Hello,

We sell radio-control spares online, and our most returned item is the 9 g class micro servo. A model lands badly or a child twists the horn, a tooth strips, and we pay for a new servo and two postings. We want our own micro servo with protection against a forced horn. It must survive 50 forced turns, then go back to the commanded angle without being opened. That protection must never cost the servo any of its motor's full force.

Ratings at 6 V: 500 deg/s unloaded, 0.4 kg carried at 10 mm (0.039 N m), 0.118 N m stalled, 180 degrees of travel. The receiver supplies 4.8 to 6 V and sends pulses of 0.5 to 2.5 ms every 20 ms.

It has to drop into existing models: a frame opening of 23.5 x 12.5 mm, with four M2 screws 28 mm apart lengthwise and 5.8 mm across. There is 19 mm of room below the frame's top face and 15 mm above it. Our horns have a 4.8 mm, 25-tooth spline and an M2.5 screw. Please keep it under 12 g without the lead. The lead should be at least 200 mm long and end in a three-way socket at 2.54 mm pitch for 0.64 mm square pins.

Buyers push horns on with the thumb, say 30 N, and pull servos out by the lead, say 10 N. Neither should bring one back. Each ships in a small bag in a padded envelope, so nothing may hang loose, and it must take a 1 m drop packed like that.

We expect 500,000 a year. It will sell at about 12 dollars, so we can pay 5 dollars at the factory gate. The maker is a small-parts moulder and turner. Their moulds can have one slide at most, and their line has no time for shimming or sorting parts to fit.

Regards,
Dana, product buying

**Design reasoning**

## What the horn asks of the train

The rated load is 0.4 kg x 9.81 x 10 mm = 0.039 N m. The stalled servo must give 0.118 N m. The third case, a forced horn, has no limit until I build one in, and it sizes the teeth.

A bought brushed motor of 8 x 10 x 12 mm fits the opening. It runs at 21,700 rpm free and gives 0.8 mN m stalled at 6 V. I allow 0.885 efficiency per mesh.

- Speed: 500 deg/s is 83.3 rpm, so the ratio can be at most 21,700 / 83.3 = 260.
- Torque: with four meshes it must be at least 118 / (0.8 x 0.885⁴) = 240.

I take 256 to 1.

## 256 to 1 inside a 12.5 mm opening

The case is 23 x 12.2 mm. Side walls thinned to 0.95 mm round the gears leave room for wheels of about 10 mm.

| Train | Result at this width | Verdict |
|---|---|---|
| Three equal stages | 6.35 each; 57 teeth on a 10 mm wheel means module 0.17 up to the output | Teeth little over half as thick as at 0.3 |
| Four stages, axes in a row | 5.6 + 3 x 6.0 = 23.6 mm between the end axes alone | Longer than the opening |
| Four stages, stacked on two axes beside the motor | Module 0.2 at the motor, 0.3 at the output | Chosen |

The pairs are 9:47, 10:38, 8:31 and 9:30. The first and third gears run on a fixed 1.2 mm pin. The second runs on the potentiometer's shaft, under the output.

| | Motor | First | Second | Third | Output |
|---|---|---|---|---|---|
| Stalled torque, mN m | 0.8 | 3.7 | 12.4 | 43 | 126 |

Below the frame's face the heights add up to 1.1 floor + 1.4 lead space + 0.8 board + 12 motor + 1.2 deck = 16.5 mm.

## Where it lets go

| Protection | For and against |
|---|---|
| Strong gears, no release | A forced horn must spin the rotor 256 times as fast; the shock stays in the teeth |
| A part that shears | Saves the gears, but the servo still comes back |
| Clutch at the output | Must hold 126 mN m: 126 / (2.98 mm x tan 43°) = 45 N of spring |
| Clutch in the third gear | Must hold 43 mN m: 15.5 N of spring |

I put the clutch in the third gear. Its wheel and a zinc ring meet in 18 face teeth with 40 degree ramps and 0.2 mm of lift. Two 7 mm disc springs press them together with about 17 N as they slip. The ramps alone release at 17 N x 2.98 mm x tan(43° to 47°) = 47 to 54 mN m. Other friction in the clutch raises that to an estimated 52 to 70.

The springs' height sets the torque, so I fix it by solid stops. The third pinion is pressed in until its teeth butt on the ring's sleeve, then staked. Nobody adjusts it.

With springs 10 % strong, I allow for 0.29 N m at the horn. Every tooth must bear that.

## Metal only where the teeth need it

At 0.29 N m, ignoring losses, the tooth forces from motor to output are 1.3, 5, 20 and 69 N. The 5 dollar price decides the split: moulded wheels in the first three meshes, a cut brass gear in the last.

The third pinion's root sees about 6 x 69 N x cos 31° x 0.39 mm / (1.9 mm x (0.55 mm)²) = 240 MPa. Cold-drawn 304 with 400 MPa yield carries that, and still stretches enough to be staked. The moulded teeth's root stresses are still to be worked out.

## The horn's bearings and its angle

The output gear's 5.27 mm hub runs in a bronze bush of 5.3 mm. The hub is wider than the spline, so the top cover goes on over the finished train.

A thumb push passes from the output through the second gear to a pad on the deck. The pad has about 6 mm², so 30 N makes 5 MPa. A pull goes through the bush's flange into the cover. An acetal key grips the potentiometer's flats but slides endwise, so only its friction, an estimated 5 N, reaches the sensor.

The potentiometer sits on the output side of the clutch, so the servo finds its angle again after a slip. There is no stop lug, because a forced horn would break it; the output can turn right round. In the track's 30° gap the board holds the reading at 0 V, so the servo can be driven back from there too.

## Pieces and processes at 500,000 a year

| Piece | Material | Process and what it asks |
|---|---|---|
| Top cover, middle case, bottom cover | ABS | Moulded; 0.5° draft, one slide in the bottom cover only |
| First gear | PA6 | Moulded; gates sunk in pockets |
| Second wheel | Acetal | Moulded; gates sunk in pockets |
| Third wheel | PA6-GF30 | Moulded; gated between three lugs |
| Sensor key | Acetal | Moulded; collar held to -0.02/+0.05 mm |
| Clutch ring | Zinc | Die-cast; face teeth come out finished |
| Clutch springs (2) | 301 spring steel | Stamped, then dished |
| Output shaft | Brass C360 | Turned from drawn spline rod |
| Output gear, second pinion | Brass C360 | Turned and hobbed |
| Third pinion | Stainless 304 | Turned and hobbed; shank below the tooth roots |
| Motor pinion | Brass C360 | Parted from pinion wire |
| Output bush | Phosphor bronze | Turned |
| Gear pin | 100Cr6 | Cut from wire, hardened, ground |
| Board | FR4 | Etched and reflowed |

Motor, potentiometer, screws, lead, socket, contacts and tie are bought.

## Lead and board

The board lies under the motor and takes its tags and the potentiometer's legs directly, so there are no inner wires. A stalled motor draws 6 V / 15 ohm = 0.4 A; the board is rated for 0.7 A. Three 1.3 mm cores leave through the end wall. Just inside, a jaw on the bottom cover leaves them 1.0 mm under the board, and two ribs of the middle case back the board there. The lead is coiled and tied for the bag.

## Assembly and service

Pin, potentiometer and motor go into the middle case. The lead is threaded through the bottom cover and soldered to the board, which goes in next. With the potentiometer centred, the gears stack from above in plain view, greased. The top cover follows, then the bottom cover. Four 19 mm screws from below clamp all three case parts and reach 3.2 mm into the top cover. Their heads are recessed. Each clutch is tried for torque before it goes in. Removing the horn and four screws opens the servo.

## Check against the order

| Target | Verdict |
|---|---|
| 500 deg/s | To be tested: 21,700 x 6 / 256 = 508 before the train's own drag, a thin margin: 0.013 mN m at the rotor uses it up, and then the motor must be faster |
| 0.039 N m rated | Met by calculation, at a third of the stalled torque |
| 0.118 N m stalled | To be tested: 0.126 at the assumed 0.885 per mesh, a thin margin; under 0.871 the motor must be stronger |
| 180° | Met by the mechanism: no stop, and a track of 330°; the firmware sets the ends |
| Supply and pulses | To be tested with the controller's firmware, a separate job |
| Opening, M2 holes | Met: 23 x 12.2 mm; 2.2 mm holes at 28 x 5.8 |
| 19 mm below, 15 above | Met without the horn and its screw: 16.5 and 13.5; whether the 15 must take them too is to be asked |
| Horn | M2.5 and 25 teeth met; the fit is to be tested, as the spline is 4.85 mm over its crests |
| Socket | Met: three ways at 2.54 mm |
| 12 g | Met by estimate: 10 g |
| Lead 200 mm | Met by estimate: about 250 |
| Full motor force through the clutch | To be tested: an estimated 52 against 43 mN m, 47 with springs 10 % weak; a sudden stop adds the rotor's inertia. The 43 assumes 0.885 per mesh; from 0.914 up the motor beats 47, and springs and teeth must be stronger |
| 50 forced turns, then returns | To be tested |
| 30 N push, 10 N lead pull | To be tested |
| Nothing hanging loose | Met: lead coiled and tied, with short tails at servo and socket |
| 1 m drop | To be tested |
| One slide | Met: only the bottom cover has one, for the lead's slot |
| No shimming or sorting | Missed by estimate, see below |
| 5 dollars | Not costed, which takes quotes for the bought parts and the maker's work; moulded wheels, one slide and the self-setting clutch serve it |

Weak spots still open before release:

- **Gear centres.** At ordinary moulding tolerances about a third of the second meshes may run rough, and only some 60 % of a lot would need no fitting. The gears' seats in the middle case are drawn to a 0.1 mm zone; the moulds must be corrected on first shots to hold it, and these shares worked out again.
- **Grease.** A dry clutch could pass about 0.55 N m, which the teeth are not sized for. Even greased, drag on the sleeve and tooth flanks may lift the release to about 0.30 N m, just over the 0.29 used here. The teeth must be sized again for that, and the grease shown to outlast 50 forced turns.
- **Output gear.** At the clutch's limit its brass roots are near yield, about 330 MPa, and its flanks will bed in. It needs a wider face or a stronger alloy.
- **Pin socket.** Its share of the load is about 53 N / (1.2 x 1.16 mm) = 38 MPa, close to ABS's yield. Socket and pin must be made longer, and the forced-horn test must watch them.
- **No seals.** The servo is for dry use; in damp the PA6 first gear swells and uses up some of its backlash. I have yet to ask Dana whether dry use is enough; if not, the case needs seals.

design.py (build123d, millimetres) builds the pieces and their assembly, and ends with product, the parts list, where each made piece names the folder of its shop programs. Its other words: bodies: what moves as one, the first standing still; joins: how the copies of a body hold; joints: a tree, each at 0 in the pose drawn; flexible: thin and springy; couples: gears, screws, belts and cables; cables: drawn only; order: each copy with the way it comes from, and how far; show: about six seconds of the product at work; set: formed after fitting; in_place: wound, tied or threaded where it sits; yearly: how many are made in a year; spec: the ratings, loads, sizes and flows of such a product; drives: what moves each axis; tools: tool points with their payload; tolerances: datums, sizes and fits that matter, by piece. Part 1 of 2:

FILE: design.py
"""Micro 9 g servo with an overload clutch: four spur stages, a potentiometer loop and a three-core lead."""

import math

from build123d import *


# Case
LENGTH, WIDTH = 23, 12.2
LOWER_SEAM, UPPER_SEAM, SHOULDER = 5.5, 16.5, 22.9
CORNER_R, TOP_CORNER_R, EDGE_R, SEAM_BREAK = 0.9, 0.5, 0.25, 0.08
DRAFT = 0.5
WALL, FLOOR, DECK, RIB, INSIDE_R = 1.1, 1.1, 1.2, 0.9, 0.3
ROUND_ROOM_R = 5.15  # the walls thin to this round the gears and the motor
TONGUE, TONGUE_HIGH, TONGUE_PLAY, SIDE_TONGUE_LONG, END_TONGUE_LONG = 0.45, 0.6, 0.03, 8, 4  # locate the covers
DECK_UNDER = UPPER_SEAM - DECK
LEAD_IN, SMALL_LEAD_IN = 0.3, 0.15  # the small one where a bearing is too short to spare more
LINE_WIDE, LINE_DEEP = 0.15, 0.08  # the fine line along the middle of the base and up the motor's end wall

# Mounting tabs, for M2 screws and a frame opening of 23.5 x 12.5
OVER_TABS, TAB_THICK, TAB_R = 32, 2, 1.4
HOLES_ALONG, HOLES_ACROSS, HOLE_D, HOLE_DRAFT = 28, 5.8, 2.2, 5

# Turret and lobe
TURRET_R, TURRET_RIM, CROWN_TOP, CROWN_STEP = 6.02, 26.1, 26.7, 0.45
LOBE_WIDE, LOBE_END, LOBE_R, LOBE_BLEND, LOBE_DROP = 8.2, 3.7, 2.8, 1.2, 0.15
BLEND_R = 0.15  # at the foot of the turret and the roots of the tabs
TURRET_WALL, TURRET_CEILING = 1.05, 25.4

# Case screws
SCREW_D, SCREW_LONG, SCREW_PITCH, SCREW_THREAD, SCREW_HEAD_D, SCREW_HEAD_HIGH = 1.2, 19, 0.4, 5, 1.9, 0.6
SCREW_X, SCREW_Y = 9.9, 4.5
RECESS_R, RECESS_DEEP = 1.05, 0.7
POST_R, CLEAR_D, PILOT_D = 1.45, 1.3, 1.0

# Lead exit
CORE_D = 1.3
PANEL_WIDE, PANEL_HIGH, PANEL_DEEP, PANEL_LOW = 6.4, 2.6, 0.2, 1.1
SLOT_WIDE, SLOT_HIGH, BROW = 4.1, 1.4, 0.3
# The bottom cover's jaw squeezes the lead by PINCH against the board, which two ribs of the middle case back at that place
JAW_REACH, PINCH, BACK_RIB_PITCH = 1.15, 0.3, 2.6
JAW_X = WALL + JAW_REACH - LENGTH / 2

# Gear stages: module, pinion teeth, wheel teeth and centres; 256 to 1 in all
# The contact ratios are 1.39, 1.41, 1.27 and 1.29, and stay over 1.1 when the load takes up the bearings' play.
MOTOR_CENTRES, CENTRES = 5.6, 6
STAGE_1, STAGE_2, STAGE_3, STAGE_4 = (0.2, 9, 47, MOTOR_CENTRES), (0.25, 10, 38, CENTRES), (0.3, 8, 31, CENTRES), (0.3, 9, 30, CENTRES)
PRESSURE_ANGLE, SHIFT = 20, 0.5  # the pinions' profile shift; each wheel's follows from its centres
TIP_RELIEF, TIP_CLEARANCE = 0.08, 0.2  # in modules: off the pinions' tips, and between the wheels' tips and the pinions' roots
MOULDED_BACKLASH, CUT_BACKLASH = 0.05, 0.04  # off the wheels only; the cut gear needs nearly as much, as its seats are moulded

# Axes
OUTPUT_X = -5.4
PIN_X = OUTPUT_X + CENTRES
MOTOR_X = PIN_X + MOTOR_CENTRES
TRAVEL = 180

# Gear stack: each axis has three gaps of END_PLAY, and wheels that overlap pass at WHEEL_GAP
# A push on the output goes through the second gear into the deck's thrust pad, a pull through the bush into the top cover.
END_PLAY, WHEEL_GAP, PAD_HIGH = 0.08, 0.25, 0.1
RUNNING_PLAY, MOULDED_PLAY, SEAT_PLAY, PRESS = 0.03, 0.05, 0.06, 0.04  # on the diameter; pressed seats that carry the drive are knurled
SEAT_ZONE, FINE_BAND, KEY_BAND = 0.1, [0, 0.07], [-0.02, 0.05]  # tolerances on the places of the gears' seats, small moulded bores and the key's collar
PIN_D, PIN_LONG, PIN_Z, PIN_POINT, PIN_BOSS_D = 1.2, 12, 13.6, 0.2, 3
PIN_PRESS = 0.01  # as much as ABS bears for good; two blind holes trap the pin endwise
MOTOR_PINION_Z, MOTOR_PINION_HIGH, MOTOR_PINION_BORE = 16.1, 1.55, 0.79
GEAR_1_Z, GEAR_1_FACE = UPPER_SEAM + PAD_HIGH + END_PLAY, 0.9
GEAR_2_Z, GEAR_2_FACE = GEAR_1_Z + GEAR_1_FACE + WHEEL_GAP, 1.2
GEAR_3_Z, GEAR_3_FACE, CLUTCH_HIGH = GEAR_2_Z + GEAR_2_FACE + WHEEL_GAP, 1.95, 2.3
SHANK_BORE = 1.9  # of the second wheel and the clutch ring, for their pinions' knurled shanks
SHANK_D = SHANK_BORE + PRESS
OUTPUT_Z, OUTPUT_FACE = GEAR_3_Z + CLUTCH_HIGH + WHEEL_GAP, 2.1
PIN_SOCKET_Z = OUTPUT_Z + OUTPUT_FACE + 2 * END_PLAY
GEAR_1_HIGH = GEAR_3_Z - END_PLAY - GEAR_1_Z
SECOND_PINION_Z, THIRD_PINION_Z = GEAR_2_Z + GEAR_2_FACE, GEAR_3_Z + CLUTCH_HIGH
SECOND_PINION_FACE, THIRD_PINION_FACE = OUTPUT_Z - END_PLAY - SECOND_PINION_Z, PIN_SOCKET_Z - END_PLAY - THIRD_PINION_Z
THRUST_PAD_R, THRUST_PAD_ARC = 2, 240  # open toward the first gear
GATES, GATE_R, GATE_POCKET_D, GATE_POCKET, GATE_RELIEF = 3, 2.5, 1.5, 0.3, 0.15  # the first gear's gates are sunk, and run over a relief in the deck
GATE_2_R = 2.9  # the second wheel's are sunk too, outside the thrust pad

# Clutch, in the third gear: two disc springs, rim to rim, press the wheel's face teeth into those of the ring
# The ring's sleeve butts on the pinion's teeth and sets the springs' length; the shank is staked under it.
# The springs press with 13 N, and with 17 N from 0.3 mm of travel to flat, so 0.06 mm of error changes the release by 2 % at most.
# Greased (friction 0.05 to 0.12), it lets go both ways at 52 to 70 mN m, which is 0.20 to 0.26 N m on the horn; the stalled motor gives it 43.
RING_R, RING_PLATE, SLEEVE_D, POCKET_R = 3.45, 0.6, 3.1, 3.55
DOGS, DOG_FROM, DOG_RAMP, DOG_LIFT, DOG_GAP = 18, 2.5, 40, 0.2, 0.04  # the ramps are helical, with DOG_RAMP at their mean radius
SPRING_D, SPRING_BORE, SPRING_THICK, SPRING_CONE, SPRING_PRELOAD = 7, 3.2, 0.15, 0.23, 0.085  # each
SPRING_FITTED = SPRING_THICK + SPRING_CONE - SPRING_PRELOAD
LUG_THICK, LUG_HIGH, LUG_ARC = 0.6, 0.2, 60  # on the wheel's rim, between its gates
STAKE, STAKE_MOUTH_D = 0.25, 1.85

# Output: the 4.8 mm, 25-tooth spline of micro servo horns, tapped for an M2.5 horn screw
SPLINE_TOP, SPLINE_LOW, SPLINE_D, SPLINE_ROOT_D, SPLINE_TEETH, SPLINE_EDGE_R = 30, 26.75, 4.85, 4.3, 25, 0.5
SPLINE_END_D = SPLINE_D + 0.04  # the rounding of its end runs out just past the crests
HORN_SCREW_D, HORN_SCREW_PITCH, HORN_THREAD_DEEP = 2.5, 0.45, 3.8
OUTPUT_BORE, OUTPUT_PILOT_D = 3.9, 4.2
BUSH_D, BUSH_TOP = 6.7, 26.65
BUSH_Z, BUSH_BORE, BUSH_FLANGE_D, BUSH_FLANGE = OUTPUT_Z + OUTPUT_FACE + END_PLAY, 5.3, 7.4, 1.0
JOURNAL_D = BUSH_BORE - RUNNING_PLAY  # the gear's hub; wider than the spline, so that the cover goes on over the finished train

# Sensor key: its collar is pressed into the output, and its free tube springs over the flats of the potentiometer's shaft
KEY_D, KEY_COLLAR, KEY_TUBE_D, KEY_LONG, KEY_RAMP, KEY_GRIP = 2.9, 1.3, 2.6, 3, 0.4, 0.05

# Motor
MOTOR_D, MOTOR_FLATS, MOTOR_LONG, MOTOR_CAP = 10, 8, 12, 1.6
MOTOR_BOSS_D, MOTOR_BOSS_HIGH, MOTOR_REAR_D, MOTOR_SHAFT_D = 4, 0.7, 3.4, 0.8
TAG_Y, TAG_WIDE, TAG_THICK, TAG_LONG = 3.4, 0.7, 0.2, 1.4
ARMATURE_D, ARMATURE_LONG, ARMATURE_TOP, COMMUTATOR_D, AIR_GAP = 6.6, 6.5, -1.6, 1.8, 0.2
CRADLE_DEEP = 2.8

# Potentiometer: its neck stands in the deck, under the thrust pad's top, and its flats reach 0.9 below the key's
POT_D, POT_NARROW, POT_HIGH, POT_NECK_D, POT_NECK_TOP = 9, 7, 3.6, 2, 17.6
PEG_D, PEG_Y, PEG_HIGH = 1.2, 3.4, 1
POT_SHAFT_D, POT_FLATS, POT_SHAFT_LOW, POT_FLATS_Z, POT_SHAFT_TOP = 1.3, 1.0, -2.6, 22.6, 24.7
LEG_X, LEG_PITCH, LEG_WIDE, LEG_THICK = 1.1, 2.2, 0.6, 0.3

# Board
BOARD_LONG, BOARD_WIDE, BOARD_THICK, BOARD_CORNER = 20.2, 9.6, 0.8, 2.65
BOARD_Z = DECK_UNDER - MOTOR_LONG - BOARD_THICK
BOARD_HOLE_D, SOLDER_HOLE_D, LEAD_PAD_X, LEAD_PAD_PITCH = MOTOR_REAR_D + 0.3, 0.9, -7.05, 1.5
LEDGE_X, LEDGE_REACH, LEDGE_GAP = (-1.9, 3.6), 0.7, 0.1
SLOT_Z = BOARD_Z - CORE_D / 2

# JR servo socket: three ways at 2.54 mm for 0.64 mm square pins
SOCKET_PITCH, SOCKET_LONG, SOCKET_WIDE, SOCKET_THICK = 2.54, 14, 7.7, 2.6
SOCKET_GRIP, SOCKET_STEP, SOCKET_MOUTH, SOCKET_MOUTH_DEEP = 5, 0.12, 2.2, 1.0
WINDOW_LOW, WINDOW_LONG, WINDOW_WIDE, WINDOW_R = 6.4, 4.2, 1.3, 0.3
CONTACT_Z, CONTACT_LONG, CONTACT_BOX, CONTACT_SHEET, CRIMP_LONG, LANCE, LANCE_LONG = 0.8, 11.9, 1.7, 0.2, 4.2, 0.4, 3.2
SOCKET_AT = Location((-21.1, 0.6, 10.0), (-5, -6, -4))

# The lead's hank: middle lines of its far and near bights, and the tie round its six strands
STRAND_PITCH, TIE_AT, TIE_TURNS, TIE_PITCH, TIE_WIDE, TIE_THICK = 1.45, (-40.3, -1.5), 3, 2.25, 2.15, 0.7
HANK_Z = TIE_THICK + 1.5 * CORE_D
FAR_BIGHT = [(-41.2, -3.7), (-44, -3.7), (-47.2, -4.4), (-50.4, -5.2), (-53.6, -4.8), (-55.9, -2.6), (-56.1, 0), (-54.3, 2), (-51.2, 2.7), (-47.4, 2), (-44, 0.8), (-41.2, 0.7)]
NEAR_BIGHT = [(-39, 1.4), (-36.2, 1.4), (-32.2, 2.7), (-28.4, 3.9), (-25.4, 3.7), (-23.5, 1.6), (-23.6, -1.1), (-25.7, -3.1), (-28.9, -3.5), (-32.5, -2.6), (-36.2, -1.6), (-39, -1.5)]
# x, y, z and the ribbon's roll, from the case to the hank and from the hank to the socket
LEAD_OUT = [(-14.2, -0.7, 1.5, 0), (-17.4, -2.6, 1.7, 10), (-20.9, -5, 2.2, 40), (-24.6, -6.9, HANK_Z, 75), (-28.6, -7, HANK_Z, 90), (-33, -5.9, HANK_Z, 90), (-36.8, -5.2, HANK_Z, 90)]
LEAD_UP = [(-36.6, -3.7, HANK_Z, 90), (-32.5, -4.7, HANK_Z, 90), (-28.6, -5.6, HANK_Z, 90), (-24.8, -5.3, HANK_Z, 85), (-21.7, -3.3, 3.6, 55), (-20.6, -0.9, 6.2, 25)]

UP = (Align.CENTER, Align.CENTER, Align.MIN)
DOWN = (Align.CENTER, Align.CENTER, Align.MAX)
SCREW_PLACES = [(x, y) for x in (-SCREW_X, SCREW_X) for y in (-SCREW_Y, SCREW_Y)]
TAG_HOLES = [(MOTOR_X, side * TAG_Y) for side in (-1, 1)]
LEG_HOLES = [(LEG_X, k * LEG_PITCH) for k in (-1, 0, 1)]


def level(z):
    return Plane.XY.offset(z)


def rim_at(part, z):
    """The edges that lie level at height z."""
    return part.edges().filter_by(lambda edge: all(abs((edge @ t).Z - z) < 1e-4 for t in (0, 0.5, 1)))


def polar(radius, angle):
    return radius * math.cos(angle), radius * math.sin(angle)


def pinion_tip(stage):
    module, teeth, _, _ = stage
    return round(module * (teeth + 2 + 2 * (SHIFT - TIP_RELIEF)), 2)


def wheel_tip(stage):
    module, teeth, _, centres = stage
    return round(2 * centres - module * (teeth + 2 * (SHIFT - 1.25 + TIP_CLEARANCE)), 2)


def wheel_shift(stage):
    module, pinion, wheel, centres = stage
    pressure = math.radians(PRESSURE_ANGLE)
    working = math.acos(module * (pinion + wheel) / 2 * math.cos(pressure) / centres)
    return round((math.tan(working) - working - math.tan(pressure) + pressure) * (pinion + wheel) / (2 * math.tan(pressure)) - SHIFT, 2)


def gear_outline(module, teeth, shift, tip_d, z, turn=0, backlash=0):
    """Involute teeth with round roots, at height z; the first tooth points along +x, turned by turn degrees."""
    pressure = math.radians(PRESSURE_ANGLE)
    pitch_r, tip_r = module * teeth / 2, tip_d / 2
    base_r, root_r = pitch_r * math.cos(pressure), pitch_r - module * (1.25 - shift)
    thickness = module * (math.pi / 2 + 2 * shift * math.tan(pressure)) - backlash

    def half_angle(radius):
        roll = math.acos(min(base_r / radius, 1))
        return thickness / (2 * pitch_r) + math.tan(pressure) - pressure - math.tan(roll) + roll

    foot_r = root_r + module * (0.25 if teeth < 17 else 0.5)
    radii = [foot_r + (tip_r - foot_r) * k / 4 for k in range(5)]
    pitch = 2 * math.pi / teeth
    with BuildSketch(level(z)) as outline:
        edges = []
        for k in range(teeth):
            middle = k * pitch + math.radians(turn)
            rising = [polar(r, middle - half_angle(r)) for r in radii]
            falling = [polar(r, middle + half_angle(r)) for r in reversed(radii)]
            edges += [
                Edge.make_spline([Vector(p) for p in rising]),
                Edge.make_three_point_arc(rising[-1], polar(tip_r, middle), falling[0]),
                Edge.make_spline([Vector(p) for p in falling]),
                Edge.make_three_point_arc(falling[-1], polar(root_r, middle + pitch / 2), polar(foot_r, middle + pitch - half_angle(foot_r))),
            ]
        make_face(edges)
    return outline.sketch


def pinion_outline(stage, z, turn=0):
    return gear_outline(stage[0], stage[1], SHIFT, pinion_tip(stage), z, turn)


def wheel_outline(stage, backlash=MOULDED_BACKLASH):
    return gear_outline(stage[0], stage[2], wheel_shift(stage), wheel_tip(stage), 0, backlash=backlash)


def spline_corners():
    """The corners of the output's serration, tooth after tooth."""
    pitch = 2 * math.pi / SPLINE_TEETH
    tooth = [(SPLINE_ROOT_D, -0.42), (SPLINE_D, -0.12), (SPLINE_D, 0.12), (SPLINE_ROOT_D, 0.42)]
    return [polar(d / 2, (k + share) * pitch) for k in range(SPLINE_TEETH) for d, share in tooth]


def two_flats(diameter, flats, z):
    """A round with a flat toward +x and one toward -x."""
    with BuildSketch(level(z)) as outline:
        Circle(diameter / 2)
        Rectangle(flats, diameter + 1, mode=Mode.INTERSECT)
    return outline.sketch


def case_outline(z, radius=CORNER_R):
    with BuildSketch(level(z)) as outline:
        RectangleRounded(LENGTH, WIDTH, radius)
    return outline.sketch


def corner_blocks(z, radius):
    """The four corners of the case, each reaching radius past its screw."""
    with BuildSketch(level(z)) as blocks:
        with GridLocations(LENGTH + 4, WIDTH + 4, 2, 2):
            RectangleRounded(LENGTH + 4 - 2 * (SCREW_X - radius), WIDTH + 4 - 2 * (SCREW_Y - radius), radius)
    return blocks.sketch


def room_outline(z, *axes):
    """The room inside the walls and screw posts, hollowed out round the gears or the motor that stand on axes."""
    with BuildSketch(level(z)) as room:
        with Locations((WALL, 0)):
            Rectangle(LENGTH, WIDTH - 2 * WALL)
        add(corner_blocks(0, POST_R), mode=Mode.SUBTRACT)
        with Locations(*[(x, 0) for x in axes]):
            Circle(ROUND_ROOM_R)
        with Locations((-WALL, 0)):
            Rectangle(LENGTH, WIDTH, mode=Mode.INTERSECT)
        # Rounded corners
        for amount in (-2 * INSIDE_R, 3 * INSIDE_R, -INSIDE_R):
            offset(amount=amount, mode=Mode.REPLACE)
    return room.sketch


def drafted(outline, amount, radius):
    """The outline drawn up or down by amount, narrowing by the mould's draft, with its far end rounded."""
    with BuildPart() as body:
        extrude(outline, amount)
        draft(body.faces().filter_by(Plane.XY, reverse=True), level(outline.face().center().Z), math.copysign(DRAFT, amount))
        fillet(rim_at(body, outline.face().center().Z + amount), radius)
    return body.part


def screw_ways(z, amount):
    """Cored ways for the screws, which widen from z."""
    with BuildPart() as ways:
        with Locations(*[(x, y, z) for x, y in SCREW_PLACES]):
            wide = CLEAR_D / 2 + abs(amount) * math.tan(math.radians(DRAFT))
            Cone(*((CLEAR_D / 2, wide) if amount > 0 else (wide, CLEAR_D / 2)), abs(amount), align=UP if amount > 0 else DOWN)
    return ways.part


def way_mouths(z):
    """Each screw way lies open to the room, so that the mould's core carries its long pin."""
    with BuildSketch(level(z)) as mouths:
        for x, y in SCREW_PLACES:
            with Locations(Location((x, y), math.degrees(math.atan2(y, x - math.copysign(MOTOR_X, x))))):
                Rectangle(POST_R + 0.3, CLEAR_D - 0.1, align=(Align.MAX, Align.CENTER))
    return mouths.sketch


def tongue_outline(z, play=0):
    """Four tongues along the inside of the walls; with play, the rebates that take them."""
    run_on = 2 * LEAD_IN * bool(play)
    with BuildSketch(level(z)) as tongues:
        with GridLocations(0, WIDTH - 2 * WALL + TONGUE, 1, 2):
            Rectangle(SIDE_TONGUE_LONG + run_on, TONGUE + 2 * play)
        with GridLocations(LENGTH - 2 * WALL + TONGUE, 0, 2, 1):
            Rectangle(TONGUE + 2 * play, END_TONGUE_LONG + run_on)
    return tongues.sketch


def tongues(z, amount):
    """The tongues, with a lead-in along their outer edges."""
    with BuildPart() as four:
        extrude(tongue_outline(z), amount)
        outer = lambda edge: abs(edge.center().X) > LENGTH / 2 - WALL + TONGUE - 0.01 or abs(edge.center().Y) > WIDTH / 2 - WALL + TONGUE - 0.01
        chamfer(rim_at(four, z + amount).filter_by(outer), LEAD_IN)
    return four.part


def end_line(z, amount):
    """The fine line on the motor's end wall, which leans with the wall's draft."""
    floor, lean = LENGTH / 2 - LINE_DEEP, abs(amount) * math.tan(math.radians(DRAFT))
    with BuildPart() as line:
        with BuildSketch(Plane.XZ):
            corners = [(floor, z), (floor + WALL, z), (floor + WALL, z + amount), (floor - lean, z + amount)]
            Polygon(*corners[:: 1 if amount > 0 else -1], align=None)
        extrude(amount=LINE_WIDE / 2, both=True)
    return line.part


def turret_outline(z, inset=0):
    """The round turret over the output gear, blended into the lobe over the third pinion."""
    with BuildSketch(level(z)) as turret:
        with Locations((OUTPUT_X, 0)):
            Circle(TURRET_R - inset)
        with Locations((LOBE_END - inset, 0)):
            RectangleRounded(LOBE_END - inset - OUTPUT_X + 1, LOBE_WIDE - 2 * inset, LOBE_R - inset, align=(Align.MAX, Align.CENTER))
        fillet(turret.vertices().filter_by(lambda v: OUTPUT_X < v.X < PIN_X - 1 and abs(v.Y) > 1), LOBE_BLEND + inset)
    return turret.sketch


def foot_blend(upright, base):
    """The blend round the foot of an upright, as far as the base's flat top reaches."""
    top = base.faces().sort_by(Axis.Z)[-1]
    with BuildPart() as blend:
        with Locations((0, 0, top.center().Z)):
            Box(2 * OVER_TABS, 2 * WIDTH, WALL, align=DOWN)
        add(split(upright, level(top.center().Z), mode=Mode.PRIVATE))
        fillet(blend.faces().filter_by(Plane.XY).group_by(Axis.Z)[1][0].inner_wires()[0].edges(), BLEND_R)
        extrude(top, 2 * BLEND_R, mode=Mode.INTERSECT)
    return blend.part


def mouth(bore, z, way, size=SMALL_LEAD_IN, x=0):
    """The lead-in of a bore that runs from z upward (way 1) or downward (-1)."""
    with BuildPart() as cone:
        with Locations(Plane((x, 0, z), z_dir=(0, 0, way))):
            Cone(bore / 2 + size, bore / 2 - size, 2 * size, align=UP)
    return cone.part


def make_top_cover():
    ceiling, turret_low = SHOULDER - WALL, SHOULDER - 2 * EDGE_R
    room_high, turret_foot = ceiling - UPPER_SEAM, ceiling - 2 * INSIDE_R
    with BuildPart() as cover:
        extrude(case_outline(UPPER_SEAM, TOP_CORNER_R), SHOULDER - UPPER_SEAM, taper=DRAFT)
        fillet(rim_at(cover, SHOULDER), EDGE_R)
        with BuildPart() as tabs:
            with BuildSketch(level(UPPER_SEAM)):
                RectangleRounded(OVER_TABS, WIDTH, TAB_R)
            extrude(amount=TAB_THICK, taper=DRAFT)
            with Locations((0, 0, UPPER_SEAM)), GridLocations(HOLES_ALONG, HOLES_ACROSS, 2, 2):
                Cone(HOLE_D / 2, HOLE_D / 2 + TAB_THICK * math.tan(math.radians(HOLE_DRAFT)), TAB_THICK, align=UP, mode=Mode.SUBTRACT)
            fillet([edge for hole in tabs.faces().sort_by(Axis.Z)[-1].inner_wires() for edge in hole.edges()], EDGE_R / 2)
            fillet(tabs.faces().sort_by(Axis.Z)[-1].outer_wire().edges(), EDGE_R)
        # Turret and lobe, with their stepped crown
        turret = drafted(turret_outline(turret_low), TURRET_RIM - turret_low, EDGE_R / 2)
        add(foot_blend(cover.part, tabs.part))
        add(foot_blend(turret, cover.part))
        add(turret)
        extrude(turret_outline(TURRET_RIM, CROWN_STEP + 0.02), CROWN_TOP - LOBE_DROP - TURRET_RIM)
        fillet(rim_at(cover, CROWN_TOP - LOBE_DROP), EDGE_R)
        with BuildPart() as crown:
            with Locations((OUTPUT_X, 0, TURRET_RIM)):
                Cylinder(TURRET_R - CROWN_STEP, CROWN_TOP - TURRET_RIM, align=UP)
            fillet(rim_at(crown, CROWN_TOP), EDGE_R)
        # Gear room and rebates
        add(drafted(room_outline(UPPER_SEAM, OUTPUT_X, PIN_X), room_high, INSIDE_R), mode=Mode.SUBTRACT)
        add(drafted(turret_outline(turret_foot, TURRET_WALL), TURRET_CEILING - turret_foot, INSIDE_R), mode=Mode.SUBTRACT)
        extrude(tongue_outline(UPPER_SEAM, TONGUE_PLAY), TONGUE_HIGH + END_PLAY, mode=Mode.SUBTRACT)
        # Seat of the bush
        with Locations((OUTPUT_X, 0, BUSH_Z + BUSH_FLANGE)):
            Cylinder(BUSH_FLANGE_D / 2 + 0.4, TURRET_CEILING - BUSH_Z - BUSH_FLANGE, align=UP)
            Cylinder((BUSH_D - PRESS) / 2, CROWN_TOP - BUSH_Z, align=UP, mode=Mode.SUBTRACT)
        add(mouth(BUSH_D - PRESS, BUSH_Z + BUSH_FLANGE, 1, x=OUTPUT_X), mode=Mode.SUBTRACT)
        add(mouth(BUSH_D - PRESS, CROWN_TOP, -1, x=OUTPUT_X), mode=Mode.SUBTRACT)
        # Socket of the gear pin, a push fit without play
        with Locations((PIN_X, 0, PIN_SOCKET_Z)):
            Cylinder(PIN_BOSS_D / 2, TURRET_CEILING - PIN_SOCKET_Z, align=UP)
            Cylinder(PIN_D / 2, PIN_Z + PIN_LONG + END_PLAY - PIN_SOCKET_Z, align=UP, mode=Mode.SUBTRACT)
        add(mouth(PIN_D, PIN_SOCKET_Z, 1, x=PIN_X), mode=Mode.SUBTRACT)
        # Pilot holes of the case screws, cored to the ceiling against sink
        with Locations(*[(x, y, UPPER_SEAM) for x, y in SCREW_PLACES]):
            Cone(PILOT_D / 2, PILOT_D / 2 - room_high * math.tan(math.radians(DRAFT)), room_high, align=UP, mode=Mode.SUBTRACT)
            Cone(CLEAR_D / 2, PILOT_D / 2 - 0.05, SCREW_PITCH, align=UP, mode=Mode.SUBTRACT)
    return cover.part


def make_middle_case():
    room_high, tongue_end, board_top = DECK_UNDER - LOWER_SEAM, LOWER_SEAM - TONGUE_HIGH, BOARD_Z + BOARD_THICK
    with BuildPart() as case:
        extrude(case_outline(LOWER_SEAM), UPPER_SEAM - LOWER_SEAM, taper=DRAFT)
        chamfer(rim_at(case, LOWER_SEAM) + rim_at(case, UPPER_SEAM), SEAM_BREAK)
        add(end_line(LOWER_SEAM, UPPER_SEAM - LOWER_SEAM), mode=Mode.SUBTRACT)
        # Tongues, the room under the gear deck and the screws' ways
        add(tongues(UPPER_SEAM, TONGUE_HIGH))
        add(tongues(LOWER_SEAM, -TONGUE_HIGH))
        add(drafted(room_outline(LOWER_SEAM, MOTOR_X), room_high, INSIDE_R), mode=Mode.SUBTRACT)
        extrude(way_mouths(LOWER_SEAM), room_high, taper=DRAFT, mode=Mode.SUBTRACT)
        add(screw_ways(UPPER_SEAM, LOWER_SEAM - UPPER_SEAM), mode=Mode.SUBTRACT)
        # A cross rib and a pad on the end wall hold the motor by its flats
        with BuildSketch(level(DECK_UNDER)):
            with Locations((MOTOR_X - (MOTOR_FLATS + SEAT_PLAY + WALL) / 2, 0)):
                Rectangle(WALL, WIDTH - WALL)
            with Locations((MOTOR_X + (MOTOR_FLATS + SEAT_PLAY + WALL) / 2, 0)):
                Rectangle(WALL, END_TONGUE_LONG)
        extrude(amount=-CRADLE_DEEP, taper=DRAFT)
        # Two ribs run down the end wall, and on past its tongue to the board, which they back over the lead's jaw
        for reach, amount, taper in ((JAW_REACH + SEAT_PLAY, DECK_UNDER - tongue_end, -DRAFT), (JAW_REACH - SEAT_PLAY, board_top - tongue_end, DRAFT)):
            with BuildSketch(level(tongue_end)):
                with Locations((JAW_X, 0)), GridLocations(0, BACK_RIB_PITCH, 1, 2):
                    Rectangle(reach, WALL, align=(Align.MAX, Align.CENTER))
            extrude(amount=amount, taper=taper)
        # Boss and pad of the gear pin, which is pressed to the floor of its hole
        with Locations((PIN_X, 0, DECK_UNDER)):
            Cylinder(PIN_BOSS_D / 2, DECK_UNDER - PIN_Z + WALL, align=DOWN)
        with Locations((PIN_X, 0, UPPER_SEAM + PAD_HIGH)):
            Cylinder(PIN_BOSS_D / 2, PAD_HIGH, align=DOWN)
            Cylinder((PIN_D - PIN_PRESS) / 2, UPPER_SEAM + PAD_HIGH - PIN_Z, align=DOWN, mode=Mode.SUBTRACT)
        add(mouth(PIN_D - PIN_PRESS, UPPER_SEAM + PAD_HIGH, -1, x=PIN_X), mode=Mode.SUBTRACT)
        # Relief under the first gear's gates
        with BuildSketch(Plane((PIN_X, 0, UPPER_SEAM))):
            Circle(GATE_R + GATE_POCKET_D / 2)
            Circle(PIN_BOSS_D / 2, mode=Mode.SUBTRACT)
        extrude(amount=-GATE_RELIEF, mode=Mode.SUBTRACT)
        # Thrust pad under the second gear
        with BuildSketch(Plane((OUTPUT_X, 0, UPPER_SEAM))):
            Circle(THRUST_PAD_R)
            opening = math.radians(180 - THRUST_PAD_ARC / 2)
            Polygon((0, 0), polar(CENTRES, -opening), polar(CENTRES, opening), align=None, mode=Mode.SUBTRACT)
        extrude(amount=GEAR_2_Z - END_PLAY - UPPER_SEAM)
        # Seats of the motor's boss and of the potentiometer's neck and peg
        for x, d in ((MOTOR_X, MOTOR_BOSS_D), (OUTPUT_X, POT_NECK_D)):
            with Locations((x, 0, DECK_UNDER)):
                Cylinder((d + RUNNING_PLAY) / 2, GEAR_2_Z - DECK_UNDER, align=UP, mode=Mode.SUBTRACT)
            add(mouth(d + RUNNING_PLAY, DECK_UNDER, 1, LEAD_IN, x), mode=Mode.SUBTRACT)
        with Locations((OUTPUT_X, PEG_Y, DECK_UNDER)):
            Cylinder((PEG_D + SEAT_PLAY) / 2, DECK, align=UP, mode=Mode.SUBTRACT)
    return case.part


def make_bottom_cover():
    end_wall, step_z = Plane.YZ.offset(-LENGTH / 2), RECESS_DEEP + WALL
    with BuildPart() as cover:
        extrude(case_outline(LOWER_SEAM), -LOWER_SEAM, taper=DRAFT)
        fillet(rim_at(cover, 0), EDGE_R)
        chamfer(rim_at(cover, LOWER_SEAM), SEAM_BREAK)
        add(end_line(LOWER_SEAM, -LOWER_SEAM), mode=Mode.SUBTRACT)
        Box(LENGTH, LINE_WIDE, LINE_DEEP, align=UP, mode=Mode.SUBTRACT)
        # Room, with a step over each screw recess, and rebates
        with BuildPart(mode=Mode.SUBTRACT):
            add(drafted(room_outline(LOWER_SEAM, MOTOR_X), FLOOR - LOWER_SEAM, INSIDE_R))
            extrude(way_mouths(LOWER_SEAM), step_z - LOWER_SEAM, taper=DRAFT)
            extrude(corner_blocks(0, RECESS_R + WALL), step_z, mode=Mode.SUBTRACT)
        extrude(tongue_outline(LOWER_SEAM, TONGUE_PLAY), -TONGUE_HIGH - END_PLAY, mode=Mode.SUBTRACT)
        # Ledges under the board, and the lead's jaw
        with BuildSketch(level(FLOOR)):
            with Locations(*[(x, side * (WIDTH / 2 - WALL - LEDGE_REACH / 2 + 0.2)) for x in LEDGE_X for side in (-1, 1)]):
                Rectangle(RIB, LEDGE_REACH + 0.4)
        extrude(amount=BOARD_Z - LEDGE_GAP - FLOOR, taper=DRAFT)
        with Locations((JAW_X, 0, FLOOR)):
            Box(JAW_REACH, SLOT_WIDE, BOARD_Z - CORE_D + PINCH - FLOOR, align=(Align.MAX, Align.CENTER, Align.MIN))
        # Recesses and ways of the screws
        extrude(corner_blocks(0, RECESS_R), RECESS_DEEP, mode=Mode.SUBTRACT)
        add(screw_ways(RECESS_DEEP, LOWER_SEAM - RECESS_DEEP), mode=Mode.SUBTRACT)
        # Sunk panel, with a brow round the lead's slot
        with BuildSketch(end_wall):
            with Locations((0, PANEL_LOW + PANEL_HIGH / 2)):
                RectangleRounded(PANEL_WIDE, PANEL_HIGH, EDGE_R)
            with Locations((0, SLOT_Z)):
                SlotOverall(SLOT_WIDE + 2 * BROW, SLOT_HIGH + 2 * BROW, mode=Mode.SUBTRACT)
        extrude(amount=PANEL_DEEP, mode=Mode.SUBTRACT)
        with BuildSketch(end_wall):
            with Locations((0, SLOT_Z)):
                SlotOverall(SLOT_WIDE, SLOT_HIGH)
        extrude(amount=WALL + SEAT_PLAY, mode=Mode.SUBTRACT)
    return cover.part


def gate_pockets(radius):
    """Pockets in a wheel's underside for the vestiges of its gates."""
    with BuildPart() as pockets:
        with PolarLocations(radius, GATES):
            Cone(GATE_POCKET_D / 2, GATE_POCKET_D / 2 - GATE_POCKET / 2, GATE_POCKET, align=UP)
    return pockets.part


def make_first_gear():
    with BuildPart() as gear:
        extrude(wheel_outline(STAGE_1), GEAR_1_FACE)
        extrude(pinion_outline(STAGE_2, GEAR_1_FACE, 180 / STAGE_2[1]), GEAR_1_HIGH - GEAR_1_FACE)
        Cylinder((PIN_D + MOULDED_PLAY) / 2, GEAR_1_HIGH, align=UP, mode=Mode.SUBTRACT)
        add(mouth(PIN_D + MOULDED_PLAY, 0, 1), mode=Mode.SUBTRACT)
        add(gate_pockets(GATE_R), mode=Mode.SUBTRACT)
    return gear.part


def make_motor_pinion():
    with BuildPart() as pinion:
        extrude(pinion_outline(STAGE_1, 0), MOTOR_PINION_HIGH)
        Cylinder(MOTOR_PINION_BORE / 2, MOTOR_PINION_HIGH, align=UP, mode=Mode.SUBTRACT)
    return pinion.part


def make_second_wheel():
    with BuildPart() as wheel:
        extrude(wheel_outline(STAGE_2), GEAR_2_FACE)
        Cylinder(SHANK_BORE / 2, GEAR_2_FACE, align=UP, mode=Mode.SUBTRACT)
        add(mouth(SHANK_BORE, GEAR_2_FACE, -1), mode=Mode.SUBTRACT)
        add(gate_pockets(GATE_2_R), mode=Mode.SUBTRACT)
    return wheel.part


def pinion_on_shank(stage, face, shank_long, shaft_d):
    """A pinion that runs on a shaft, with a lead-in on its teeth. Its knurled shank stays under their roots, for the hob to run out."""
    with BuildPart() as pinion:
        Cylinder(pinion_tip(stage) / 2 + 0.05, face, align=UP)
        chamfer(rim_at(pinion, face), SMALL_LEAD_IN + 0.05)
        extrude(pinion_outline(stage, 0), face, mode=Mode.INTERSECT)
        Cylinder(SHANK_D / 2, shank_long, align=DOWN)
        Cylinder((shaft_d + RUNNING_PLAY) / 2, 2 * (face + shank_long), mode=Mode.SUBTRACT)
    return pinion.part


def make_second_pinion():
    with BuildPart() as pinion:
        add(pinion_on_shank(STAGE_3, SECOND_PINION_FACE, GEAR_2_FACE - END_PLAY, POT_SHAFT_D))
        chamfer(rim_at(pinion, END_PLAY - GEAR_2_FACE).sort_by(SortBy.LENGTH)[-1], SMALL_LEAD_IN / 2)
    return pinion.part


def make_third_pinion():  # drawn as staked: a cone punch spreads the shank's end into the clutch ring
    with BuildPart() as pinion:
        add(pinion_on_shank(STAGE_4, THIRD_PINION_FACE, CLUTCH_HIGH, PIN_D))
        with Locations((0, 0, -CLUTCH_HIGH)):
            Cone(SHANK_BORE / 2 + STAKE, SHANK_BORE / 2, STAKE, align=UP)
            Cone(STAKE_MOUTH_D / 2, PIN_D / 2, (STAKE_MOUTH_D - PIN_D) / 2, align=UP, mode=Mode.SUBTRACT)
    return pinion.part


def dog_groove(way):
    """A groove between the clutch's face teeth, along +x: the ring's opens upward (way 1), the wheel's downward (-1)."""
    middle, rise = RING_PLATE + DOG_GAP + DOG_LIFT / 2, DOG_LIFT / 2 + DOG_GAP
    mid_angle, run = math.pi / (2 * DOGS), rise / math.tan(math.radians(DOG_RAMP)) / ((DOG_FROM + RING_R) / 2)
    corners = [(-mid_angle + run, -rise), (mid_angle - run, -rise), (mid_angle + run, rise), (-mid_angle - run, rise)]
    with BuildPart() as groove:
        for x in (DOG_FROM - 2 * DOG_GAP, POCKET_R + DOG_GAP):
            with BuildSketch(Plane.YZ.offset(x)):
                Polygon(*[(way * x * math.tan(angle), middle + way * height) for angle, height in corners], align=None)
        loft(ruled=True)
    return groove.part


def make_clutch_ring():
    with BuildPart() as ring:
        Cylinder(RING_R, RING_PLATE + DOG_GAP + DOG_LIFT, align=UP)
        groove = dog_groove(1)
        with PolarLocations(0, DOGS):
            add(groove, mode=Mode.SUBTRACT)
        Cylinder(SLEEVE_D / 2, CLUTCH_HIGH, align=UP)
        chamfer(rim_at(ring, CLUTCH_HIGH), SMALL_LEAD_IN / 2)
        Cylinder(SHANK_BORE / 2, CLUTCH_HIGH, align=UP, mode=Mode.SUBTRACT)
        add(mouth(SHANK_BORE, CLUTCH_HIGH, -1), mode=Mode.SUBTRACT)
        add(mouth(SHANK_BORE, 0, 1, STAKE), mode=Mode.SUBTRACT)
    return ring.part


def make_third_wheel():  # it slips and lifts on the clutch ring's sleeve
    tips, web_low, web_top = RING_PLATE + DOG_GAP, RING_PLATE + 2 * DOG_GAP + DOG_LIFT, CLUTCH_HIGH - 2 * SPRING_FITTED
    with BuildPart() as wheel:
        extrude(wheel_outline(STAGE_3), GEAR_3_FACE)
        # Pocket for the ring, with the face teeth on its floor
        with BuildPart(mode=Mode.SUBTRACT):
            groove = dog_groove(-1)
            with PolarLocations(0, DOGS, start_angle=180 / DOGS):
                add(groove)
            Cylinder(POCKET_R, web_low, align=UP, mode=Mode.INTERSECT)
            Cylinder(POCKET_R, tips, align=UP)
            Cylinder(DOG_FROM, web_low, align=UP)
        # Pocket for the springs, and lugs that centre the upper one until the pinion is pressed in
        with Locations((0, 0, web_top)):
            Cylinder(POCKET_R, GEAR_3_FACE - web_top, align=UP, mode=Mode.SUBTRACT)
        with BuildSketch(level(GEAR_3_FACE)):
            Circle(POCKET_R + LUG_THICK)
            Circle(POCKET_R, mode=Mode.SUBTRACT)
            opening = math.radians(180 / GATES - LUG_ARC / 2)
            with PolarLocations(0, GATES):
                Polygon((0, 0), polar(CENTRES, -opening), polar(CENTRES, opening), align=None, mode=Mode.SUBTRACT)
        extrude(amount=LUG_HIGH)
        Cylinder((SLEEVE_D + SEAT_PLAY) / 2, GEAR_3_FACE, align=UP, mode=Mode.SUBTRACT)
        add(mouth(SLEEVE_D + SEAT_PLAY, web_low, 1), mode=Mode.SUBTRACT)
    return wheel.part


def make_clutch_spring():  # drawn free, SPRING_PRELOAD higher than it sits
    with BuildPart() as spring:
        with BuildSketch(Plane.XZ):
            Polygon((SPRING_BORE / 2, SPRING_CONE), (SPRING_D / 2, 0), (SPRING_D / 2, SPRING_THICK), (SPRING_BORE / 2, SPRING_CONE + SPRING_THICK), align=None)
        revolve(axis=Axis.Z)
    return spring.part


def make_gear_pin():
    with BuildPart() as pin:
        Cylinder(PIN_D / 2, PIN_LONG, align=UP)
        chamfer(pin.edges().filter_by(GeomType.CIRCLE), PIN_POINT)
    return pin.part


def make_output_shaft():
    top, neck = SPLINE_TOP - OUTPUT_Z, SPLINE_LOW - OUTPUT_Z
    seat_r, pilot_r, crest_r = (OUTPUT_BORE + PRESS) / 2, (OUTPUT_PILOT_D - RUNNING_PLAY) / 2, SPLINE_END_D / 2
    with BuildPart() as shaft:
        # Knurled seat and pilot in the gear, and the spline's blank with its rounded end
        with BuildSketch(Plane.XZ) as half:
            Polygon(
                (0, 0), (seat_r - SMALL_LEAD_IN, 0), (seat_r, SMALL_LEAD_IN), (seat_r, OUTPUT_FACE), (pilot_r, OUTPUT_FACE + pilot_r - seat_r),
                (pilot_r, neck), (crest_r, neck), (crest_r, top), (0, top), align=None,
            )
            fillet(half.vertices().group_by(Axis.Y)[-1].sort_by(Axis.X)[-1], SPLINE_EDGE_R)
        revolve(axis=Axis.Z)
        with BuildSketch():
            Polygon(*spline_corners(), align=None)
        extrude(amount=top, mode=Mode.INTERSECT)
        # Tapped bore, and the seat of the sensor key
        Cylinder((HORN_SCREW_D - HORN_SCREW_PITCH) / 2, top, align=UP, mode=Mode.SUBTRACT)
        with Locations((0, 0, top)):
            Cylinder(HORN_SCREW_D / 2, HORN_THREAD_DEEP, align=DOWN, mode=Mode.SUBTRACT)
        add(mouth(HORN_SCREW_D, top, -1), mode=Mode.SUBTRACT)
        Cylinder(KEY_D / 2, KEY_LONG, align=UP, mode=Mode.SUBTRACT)
    return shaft.part


def make_output_gear():
    high = SPLINE_LOW - OUTPUT_Z
    with BuildPart() as gear:
        Cylinder(wheel_tip(STAGE_4) / 2 + 0.05, OUTPUT_FACE, align=UP)
        chamfer(rim_at(gear, 0), SMALL_LEAD_IN + 0.05)
        extrude(wheel_outline(STAGE_4, CUT_BACKLASH), OUTPUT_FACE, mode=Mode.INTERSECT)
        # The hub is the output's journal; the shaft is pressed in the wheel below it, so that it doesn't swell
        Cylinder(JOURNAL_D / 2, high, align=UP)
        chamfer(rim_at(gear, high), SMALL_LEAD_IN)
        Cylinder(OUTPUT_BORE / 2, high, align=UP, mode=Mode.SUBTRACT)
        with Locations((0, 0, OUTPUT_FACE)):
            Cylinder(OUTPUT_PILOT_D / 2, high, align=UP, mode=Mode.SUBTRACT)
        add(mouth(OUTPUT_BORE, OUTPUT_FACE, -1, (OUTPUT_PILOT_D - OUTPUT_BORE) / 2), mode=Mode.SUBTRACT)
        add(mouth(OUTPUT_PILOT_D, high, -1), mode=Mode.SUBTRACT)
    return gear.part


def make_sensor_key():  # its lower face is the output's thrust washer
    bore_r, flat = (POT_SHAFT_D + MOULDED_PLAY) / 2, (POT_FLATS - KEY_GRIP) / 2
    with BuildPart() as key:
        Cylinder((KEY_D + PRESS) / 2, KEY_COLLAR, align=UP)
        chamfer(rim_at(key, KEY_COLLAR), SMALL_LEAD_IN)
        Cylinder(KEY_TUBE_D / 2, KEY_LONG, align=UP)
        # A round bore leads up two ramps to the flats
        with BuildPart(mode=Mode.SUBTRACT):
            with BuildSketch(Plane.XZ):
                wall = [(bore_r + 0.05, 0), (bore_r + 0.05, KEY_COLLAR - KEY_RAMP / 2), (flat, KEY_COLLAR + KEY_RAMP), (flat, KEY_LONG)]
                Polygon(*wall, *[(-x, z) for x, z in reversed(wall)], align=None)
            extrude(amount=KEY_D, both=True)
            Cylinder(bore_r, KEY_LONG, align=UP, mode=Mode.INTERSECT)
        add(mouth(2 * bore_r, 0, 1), mode=Mode.SUBTRACT)
    return key.part


def make_output_bush():
    with BuildPart() as bush:
        Cylinder(BUSH_FLANGE_D / 2, BUSH_FLANGE, align=UP)
        Cylinder(BUSH_D / 2, BUSH_TOP - BUSH_Z, align=UP)
        chamfer(rim_at(bush, BUSH_TOP - BUSH_Z), SMALL_LEAD_IN)
        Cylinder(BUSH_BORE / 2, BUSH_TOP - BUSH_Z, align=UP, mode=Mode.SUBTRACT)
        add(mouth(BUSH_BORE, 0, 1), mode=Mode.SUBTRACT)
    return bush.part


def make_board():
    with BuildPart() as board:
        with BuildSketch() as outline:
            Rectangle(BOARD_LONG, BOARD_WIDE)
            chamfer(outline.vertices(), BOARD_CORNER)
            with Locations((MOTOR_X, 0)):
                Circle(BOARD_HOLE_D / 2, mode=Mode.SUBTRACT)
            with Locations(*TAG_HOLES, *LEG_HOLES):
                Circle(SOLDER_HOLE_D / 2, mode=Mode.SUBTRACT)
        extrude(amount=BOARD_THICK)
    return board.part


def make_motor_can():
    with BuildPart() as can:
        extrude(two_flats(MOTOR_D, MOTOR_FLATS, 0), MOTOR_CAP - MOTOR_LONG)
        fillet(rim_at(can, 0), 0.5)
        Cylinder(MOTOR_BOSS_D / 2, MOTOR_BOSS_HIGH, align=UP)
        chamfer(rim_at(can, MOTOR_BOSS_HIGH), SMALL_LEAD_IN)
        Cylinder((MOTOR_SHAFT_D + 0.04) / 2, 2 * MOTOR_LONG, mode=Mode.SUBTRACT)
        with Locations((0, 0, -0.5)):
            Cylinder(ARMATURE_D / 2 + AIR_GAP, MOTOR_LONG, align=DOWN, mode=Mode.SUBTRACT)
    return can.part

def make_motor_cap():
    with BuildPart() as cap:
        extrude(two_flats(MOTOR_D, MOTOR_FLATS, -MOTOR_LONG), MOTOR_CAP)
        with Locations((0, 0, -MOTOR_LONG)):
            Cylinder(MOTOR_REAR_D / 2, MOTOR_BOSS_HIGH, align=DOWN)
            Cylinder((MOTOR_SHAFT_D + 0.04) / 2, MOTOR_CAP, align=UP, mode=Mode.SUBTRACT)
            with GridLocations(0, 2 * TAG_Y, 1, 2):
                Box(TAG_WIDE, TAG_THICK, TAG_LONG, align=DOWN)
    return cap.part


def make_motor_rotor():
    with BuildPart() as rotor:
        with Locations((0, 0, -MOTOR_LONG)):
            Cylinder(MOTOR_SHAFT_D / 2, MOTOR_LONG + MOTOR_PINION_Z + MOTOR_PINION_HIGH - DECK_UNDER, align=UP)
        chamfer(rotor.edges().filter_by(GeomType.CIRCLE), SMALL_LEAD_IN / 2)
        # Three-pole armature and commutator
        with BuildSketch(level(ARMATURE_TOP)):
            Circle(ARMATURE_D / 2)
            with PolarLocations(ARMATURE_D / 2, 3):
                Rectangle(ARMATURE_D / 2, MOTOR_SHAFT_D, mode=Mode.SUBTRACT)
        extrude(amount=-ARMATURE_LONG)
        with Locations((0, 0, MOTOR_CAP + END_PLAY - MOTOR_LONG)):
            Cylinder(COMMUTATOR_D / 2, MOTOR_LONG - MOTOR_CAP - 0.5 - 2 * END_PLAY, align=UP)
    return rotor.part


def make_pot_body():
    crank, leg_long = LEG_X - OUTPUT_X, DECK_UNDER - POT_HIGH - BOARD_Z + TAG_LONG - BOARD_THICK
    with BuildPart() as body:
        extrude(two_flats(POT_D, POT_NARROW, 0), -POT_HIGH)
        with Locations((0, PEG_Y, 0)):
            Cylinder(PEG_D / 2, PEG_HIGH, align=UP)
        Cylinder(POT_NECK_D / 2, POT_NECK_TOP - DECK_UNDER, align=UP)
        chamfer(rim_at(body, PEG_HIGH), LEAD_IN)
        chamfer(rim_at(body, POT_NECK_TOP - DECK_UNDER), SMALL_LEAD_IN)
        with Locations((0, 0, POT_SHAFT_LOW)):
            Cylinder((POT_SHAFT_D + 0.04) / 2, 2 * POT_HIGH, align=UP, mode=Mode.SUBTRACT)
        with Locations((crank + LEG_THICK / 2, 0, -POT_HIGH)), GridLocations(0, LEG_PITCH, 1, 3):
            Box(crank - POT_D / 4, LEG_WIDE, LEG_THICK, align=(Align.MAX, Align.CENTER, Align.MIN))
            Box(LEG_THICK, LEG_WIDE, leg_long, align=(Align.MAX, Align.CENTER, Align.MAX))
    return body.part


def make_pot_shaft():
    top = POT_SHAFT_TOP - DECK_UNDER
    with BuildPart() as shaft:
        with Locations((0, 0, POT_SHAFT_LOW)):
            Cylinder(POT_SHAFT_D / 2, top - POT_SHAFT_LOW, align=UP)
        chamfer(rim_at(shaft, top), LEAD_IN)
        with Locations((0, 0, top)), GridLocations(POT_FLATS + POT_SHAFT_D, 0, 2, 1):
            Box(POT_SHAFT_D, POT_SHAFT_D, POT_SHAFT_TOP - POT_FLATS_Z, align=DOWN, mode=Mode.SUBTRACT)
    return shaft.part


def make_case_screw():
    with BuildPart() as screw:
        Cylinder(SCREW_HEAD_D / 2, SCREW_HEAD_HIGH, align=UP)
        fillet(rim_at(screw, SCREW_HEAD_HIGH), SCREW_HEAD_HIGH / 2)
        Cylinder(SCREW_D / 2, SCREW_LONG, align=DOWN)
        chamfer(rim_at(screw, -SCREW_LONG), SCREW_D / 4)
        with BuildSketch(level(SCREW_HEAD_HIGH)):
            for turn in (0, 90):
                Rectangle(SCREW_D, SCREW_D / 4, rotation=turn)
        extrude(amount=-0.45, mode=Mode.SUBTRACT)
    return screw.part


def make_socket_housing():
    with BuildPart() as housing:
        Box(SOCKET_THICK, SOCKET_WIDE, SOCKET_LONG, align=UP)
        Box(SOCKET_THICK + 2 * SOCKET_STEP, SOCKET_WIDE + 2 * SOCKET_STEP, SOCKET_GRIP, align=UP)
        with GridLocations(0, SOCKET_PITCH, 1, 3):
            Box(CONTACT_BOX + 0.06, CONTACT_BOX + 0.06, CONTACT_Z + CONTACT_LONG, align=UP, mode=Mode.SUBTRACT)
            Box(CONTACT_BOX - CONTACT_SHEET, CONTACT_BOX - CONTACT_SHEET, SOCKET_LONG, align=UP, mode=Mode.SUBTRACT)
            with Locations((0, 0, SOCKET_LONG)):
                Box(SOCKET_MOUTH, SOCKET_MOUTH, SOCKET_MOUTH_DEEP, align=DOWN, mode=Mode.SUBTRACT)
        with BuildSketch(Plane.YZ.offset(-SOCKET_THICK / 2)):
            with Locations((0, WINDOW_LOW + WINDOW_LONG / 2)), GridLocations(SOCKET_PITCH, 0, 3, 1):
                RectangleRounded(WINDOW_WIDE, WINDOW_LONG, WINDOW_R)
        extrude(amount=SOCKET_THICK / 4, mode=Mode.SUBTRACT)
    return housing.part


def make_socket_contact():
    inside, lance_z = CONTACT_BOX - 2 * CONTACT_SHEET, WINDOW_LOW - CONTACT_Z + END_PLAY
    with BuildPart() as contact:
        # Crimp barrel and box
        Cylinder(CONTACT_BOX / 2 - 0.02, CRIMP_LONG, align=UP)
        with Locations((0, 0, CRIMP_LONG)):
            Box(CONTACT_BOX, CONTACT_BOX, CONTACT_LONG - CRIMP_LONG, align=UP)
        Cylinder(CORE_D / 2, CRIMP_LONG - CONTACT_SHEET, align=UP, mode=Mode.SUBTRACT)
        with Locations((0, 0, CRIMP_LONG + CONTACT_SHEET)):
            Box(inside, inside, CONTACT_LONG, align=UP, mode=Mode.SUBTRACT)
        with Locations((-CONTACT_BOX / 2, 0, lance_z - CONTACT_SHEET)):
            Box(CONTACT_BOX, WINDOW_WIDE - 0.2, LANCE_LONG + CONTACT_SHEET, align=UP, mode=Mode.SUBTRACT)
        with Locations((-CONTACT_BOX / 2, 0, CRIMP_LONG + CONTACT_SHEET)):
            Box(CONTACT_BOX, CONTACT_SHEET / 2, lance_z - CRIMP_LONG, align=UP, mode=Mode.SUBTRACT)
        # The lance latches in the housing's window; two leaves close to 0.55 on the pin
        with BuildSketch(Plane.XZ):
            root, tip = (-CONTACT_BOX / 2, lance_z + LANCE_LONG), (-CONTACT_BOX / 2 - LANCE, lance_z)
            Polygon(root, tip, (tip[0] + CONTACT_SHEET, tip[1]), (root[0] + CONTACT_SHEET, root[1]), align=None)
            for side in (-1, 1):
                leaf = [(side * inside / 2, CONTACT_LONG), (side * 0.275, CONTACT_LONG - 2), (side * (0.275 + CONTACT_SHEET), CONTACT_LONG - 2), (side * CONTACT_BOX / 2, CONTACT_LONG)]
                Polygon(*leaf[::side], align=None)
        extrude(amount=WINDOW_WIDE / 3, both=True)
    return contact.part


def make_tie():
    """A flat tie, wound round the six strands of the hank; each turn crosses to the next underneath."""
    half_wide, half_high = (5 * STRAND_PITCH + CORE_D + TIE_THICK) / 2, (3 * CORE_D + TIE_THICK) / 2
    bend = (CORE_D + TIE_THICK) / 2 + 0.1
    foot = half_wide - bend - 0.2
    with BuildPart() as tie:
        for turn in range(TIE_TURNS):
            x = TIE_PITCH * ((TIE_TURNS - 1) / 2 - turn)
            start = [(x, -foot, -half_high), (x, -half_wide, -half_high)] if turn else [(x, -half_wide, half_high - bend - 0.2)]
            with BuildLine() as path:
                FilletPolyline(*start, (x, -half_wide, half_high), (x, half_wide, half_high), (x, half_wide, -half_high), (x, foot, -half_high), radius=bend)
            with BuildSketch(Plane((x, foot, -half_high), x_dir=(1, 0, 0), z_dir=(0, -1, 0))) as band:
                SlotOverall(TIE_WIDE, TIE_THICK)
            sweep(band.sketch, Wire(path.edges()))
            crossing = Vector(-TIE_PITCH * (turn < TIE_TURNS - 1), -2 * foot, 0)
            extrude(band.sketch, crossing.length, dir=crossing.normalized())
    return tie.part


def beside(bight, gap):
    """The strand that runs gap to the left of a bight's middle line, on edge."""
    strand = []
    for k, (x, y) in enumerate(bight):
        way = (Vector(bight[min(k + 1, len(bight) - 1)]) - Vector(bight[max(k - 1, 0)])).normalized()
        strand.append((x - gap * way.Y, y + gap * way.X, HANK_Z, 90))
    return strand


def lead_core(side):
    """One core of the flat lead, from its pad to its contact: side 1 is brown, 0 red and -1 orange."""
    rows = [(JAW_X, 0, SLOT_Z, 0), (-LENGTH / 2, 0, SLOT_Z, 0), *LEAD_OUT]
    rows += beside(FAR_BIGHT, STRAND_PITCH) + beside(NEAR_BIGHT, STRAND_PITCH / 2) + beside(FAR_BIGHT, -STRAND_PITCH)
    rows += beside(NEAR_BIGHT, -STRAND_PITCH / 2)[::-1] + beside(FAR_BIGHT, 0)[::-1] + LEAD_UP
    middles = [Vector(row[:3]) for row in rows] + [SOCKET_AT.position]
    points = [Vector(LEAD_PAD_X, -side * LEAD_PAD_PITCH, SLOT_Z)]
    for k, row in enumerate(rows):
        way = (middles[k + 1] - middles[max(k - 1, 0)]).normalized()
        across = Vector(0, -math.cos(math.radians(row[3])), math.sin(math.radians(row[3])))
        points.append(middles[k] + (across - way * across.dot(way)).normalized() * (side * CORE_D))
    points += [(SOCKET_AT * Pos(0, -side * SOCKET_PITCH, z)).position for z in (0, CONTACT_Z + CRIMP_LONG - 1)]
    ways = [(points[min(k + 1, len(points) - 1)] - points[max(k - 1, 0)]).normalized() for k in range(len(points))]
    ways[1] = ways[2] = Vector(-1, 0, 0)
    ways[-2] = ways[-1]
    return [["case", [round(v, 2) for v in point], [round(v, 3) for v in way]] for point, way in zip(points, ways)]


if __name__ == "__main__":
    screw, contact, spring = make_case_screw(), make_socket_contact(), make_clutch_spring()
    assembly = Compound(children=[
        Location((0, 0, 0)) * make_middle_case(),  # Middle case-1
        Location((0, 0, 0)) * make_top_cover(),  # Top cover-1
        Location((0, 0, 0)) * make_bottom_cover(),  # Bottom cover-1
        *[Location((x, y, RECESS_DEEP), (180, 0, 0)) * screw for x, y in SCREW_PLACES],  # Case screw
        Location((OUTPUT_X, 0, OUTPUT_Z)) * make_output_shaft(),  # Output shaft-1
        Location((OUTPUT_X, 0, BUSH_Z)) * make_output_bush(),  # Output bush-1
        Location((OUTPUT_X, 0, OUTPUT_Z)) * make_output_gear(),  # Output gear-1
        Location((OUTPUT_X, 0, OUTPUT_Z)) * make_sensor_key(),  # Sensor key-1
        Location((PIN_X, 0, PIN_Z)) * make_gear_pin(),  # Gear pin-1
        Location((PIN_X, 0, THIRD_PINION_Z)) * make_third_pinion(),  # Third pinion-1
        *[Location((PIN_X, 0, THIRD_PINION_Z - SPRING_FITTED), (flip, 0, 0)) * spring for flip in (0, 180)],  # Clutch spring
        Location((PIN_X, 0, GEAR_3_Z)) * make_third_wheel(),  # Third wheel-1
        Location((PIN_X, 0, GEAR_3_Z)) * make_clutch_ring(),  # Clutch ring-1
        Location((OUTPUT_X, 0, SECOND_PINION_Z)) * make_second_pinion(),  # Second pinion-1
        Location((OUTPUT_X, 0, GEAR_2_Z)) * make_second_wheel(),  # Second wheel-1
        Location((PIN_X, 0, GEAR_1_Z)) * make_first_gear(),  # First gear-1
        Location((MOTOR_X, 0, MOTOR_PINION_Z)) * make_motor_pinion(),  # Motor pinion-1
        Location((MOTOR_X, 0, DECK_UNDER)) * make_motor_can(),  # Motor can-1
        Location((MOTOR_X, 0, DECK_UNDER)) * make_motor_cap(),  # Motor brush cap-1
        Location((MOTOR_X, 0, DECK_UNDER)) * make_motor_rotor(),  # Motor rotor-1
        Location((OUTPUT_X, 0, DECK_UNDER)) * make_pot_body(),  # Potentiometer-1
        Location((OUTPUT_X, 0, DECK_UNDER)) * make_pot_shaft(),  # Potentiometer shaft-1
        Location((0, 0, BOARD_Z)) * make_board(),  # Board-1
        SOCKET_AT * make_socket_housing(),  # Socket housing-1
        *[SOCKET_AT * Location((0, k * SOCKET_PITCH, CONTACT_Z)) * contact for k in (-1, 0, 1)],  # Socket contact
        Location((*TIE_AT, HANK_Z)) * make_tie(),  # Tie-1
    ])

MOTOR = "brushed DC motor 8 x 10 x 12, 6 V, 15 ohm, 21700 rpm and 0.05 A free, 0.8 mN m and 0.4 A stalled, shaft 0.8 with a knurled end"
POT = "servo potentiometer 9 x 7 mm, 5 kohm carbon track of 330 deg, endless rotation, hardened shaft 1.3 in a brass neck"
BLACK = "#1e2022 plastic"
ABOVE, BELOW = [0, 0, 1], [0, 0, -1]
SOCKET_REAR = list((SOCKET_AT * Pos(0, 0, -1)).position - SOCKET_AT.position)
PIN_SEAT, POT_SEAT, MOTOR_SEAT = ([x - d / 2, 0, UPPER_SEAM - DECK / 2] for x, d in (
    (PIN_X, PIN_D - PIN_PRESS), (OUTPUT_X, POT_NECK_D + RUNNING_PLAY), (MOTOR_X, MOTOR_BOSS_D + RUNNING_PLAY)))

product = {
    "name": "Micro 9 g servo with overload clutch",
    "yearly": 500000,
    "pieces": {
        "Middle case": {"folder": "middle_case", "material": "ABS", "finish": BLACK},
        "Top cover": {"folder": "top_cover", "material": "ABS", "finish": BLACK},
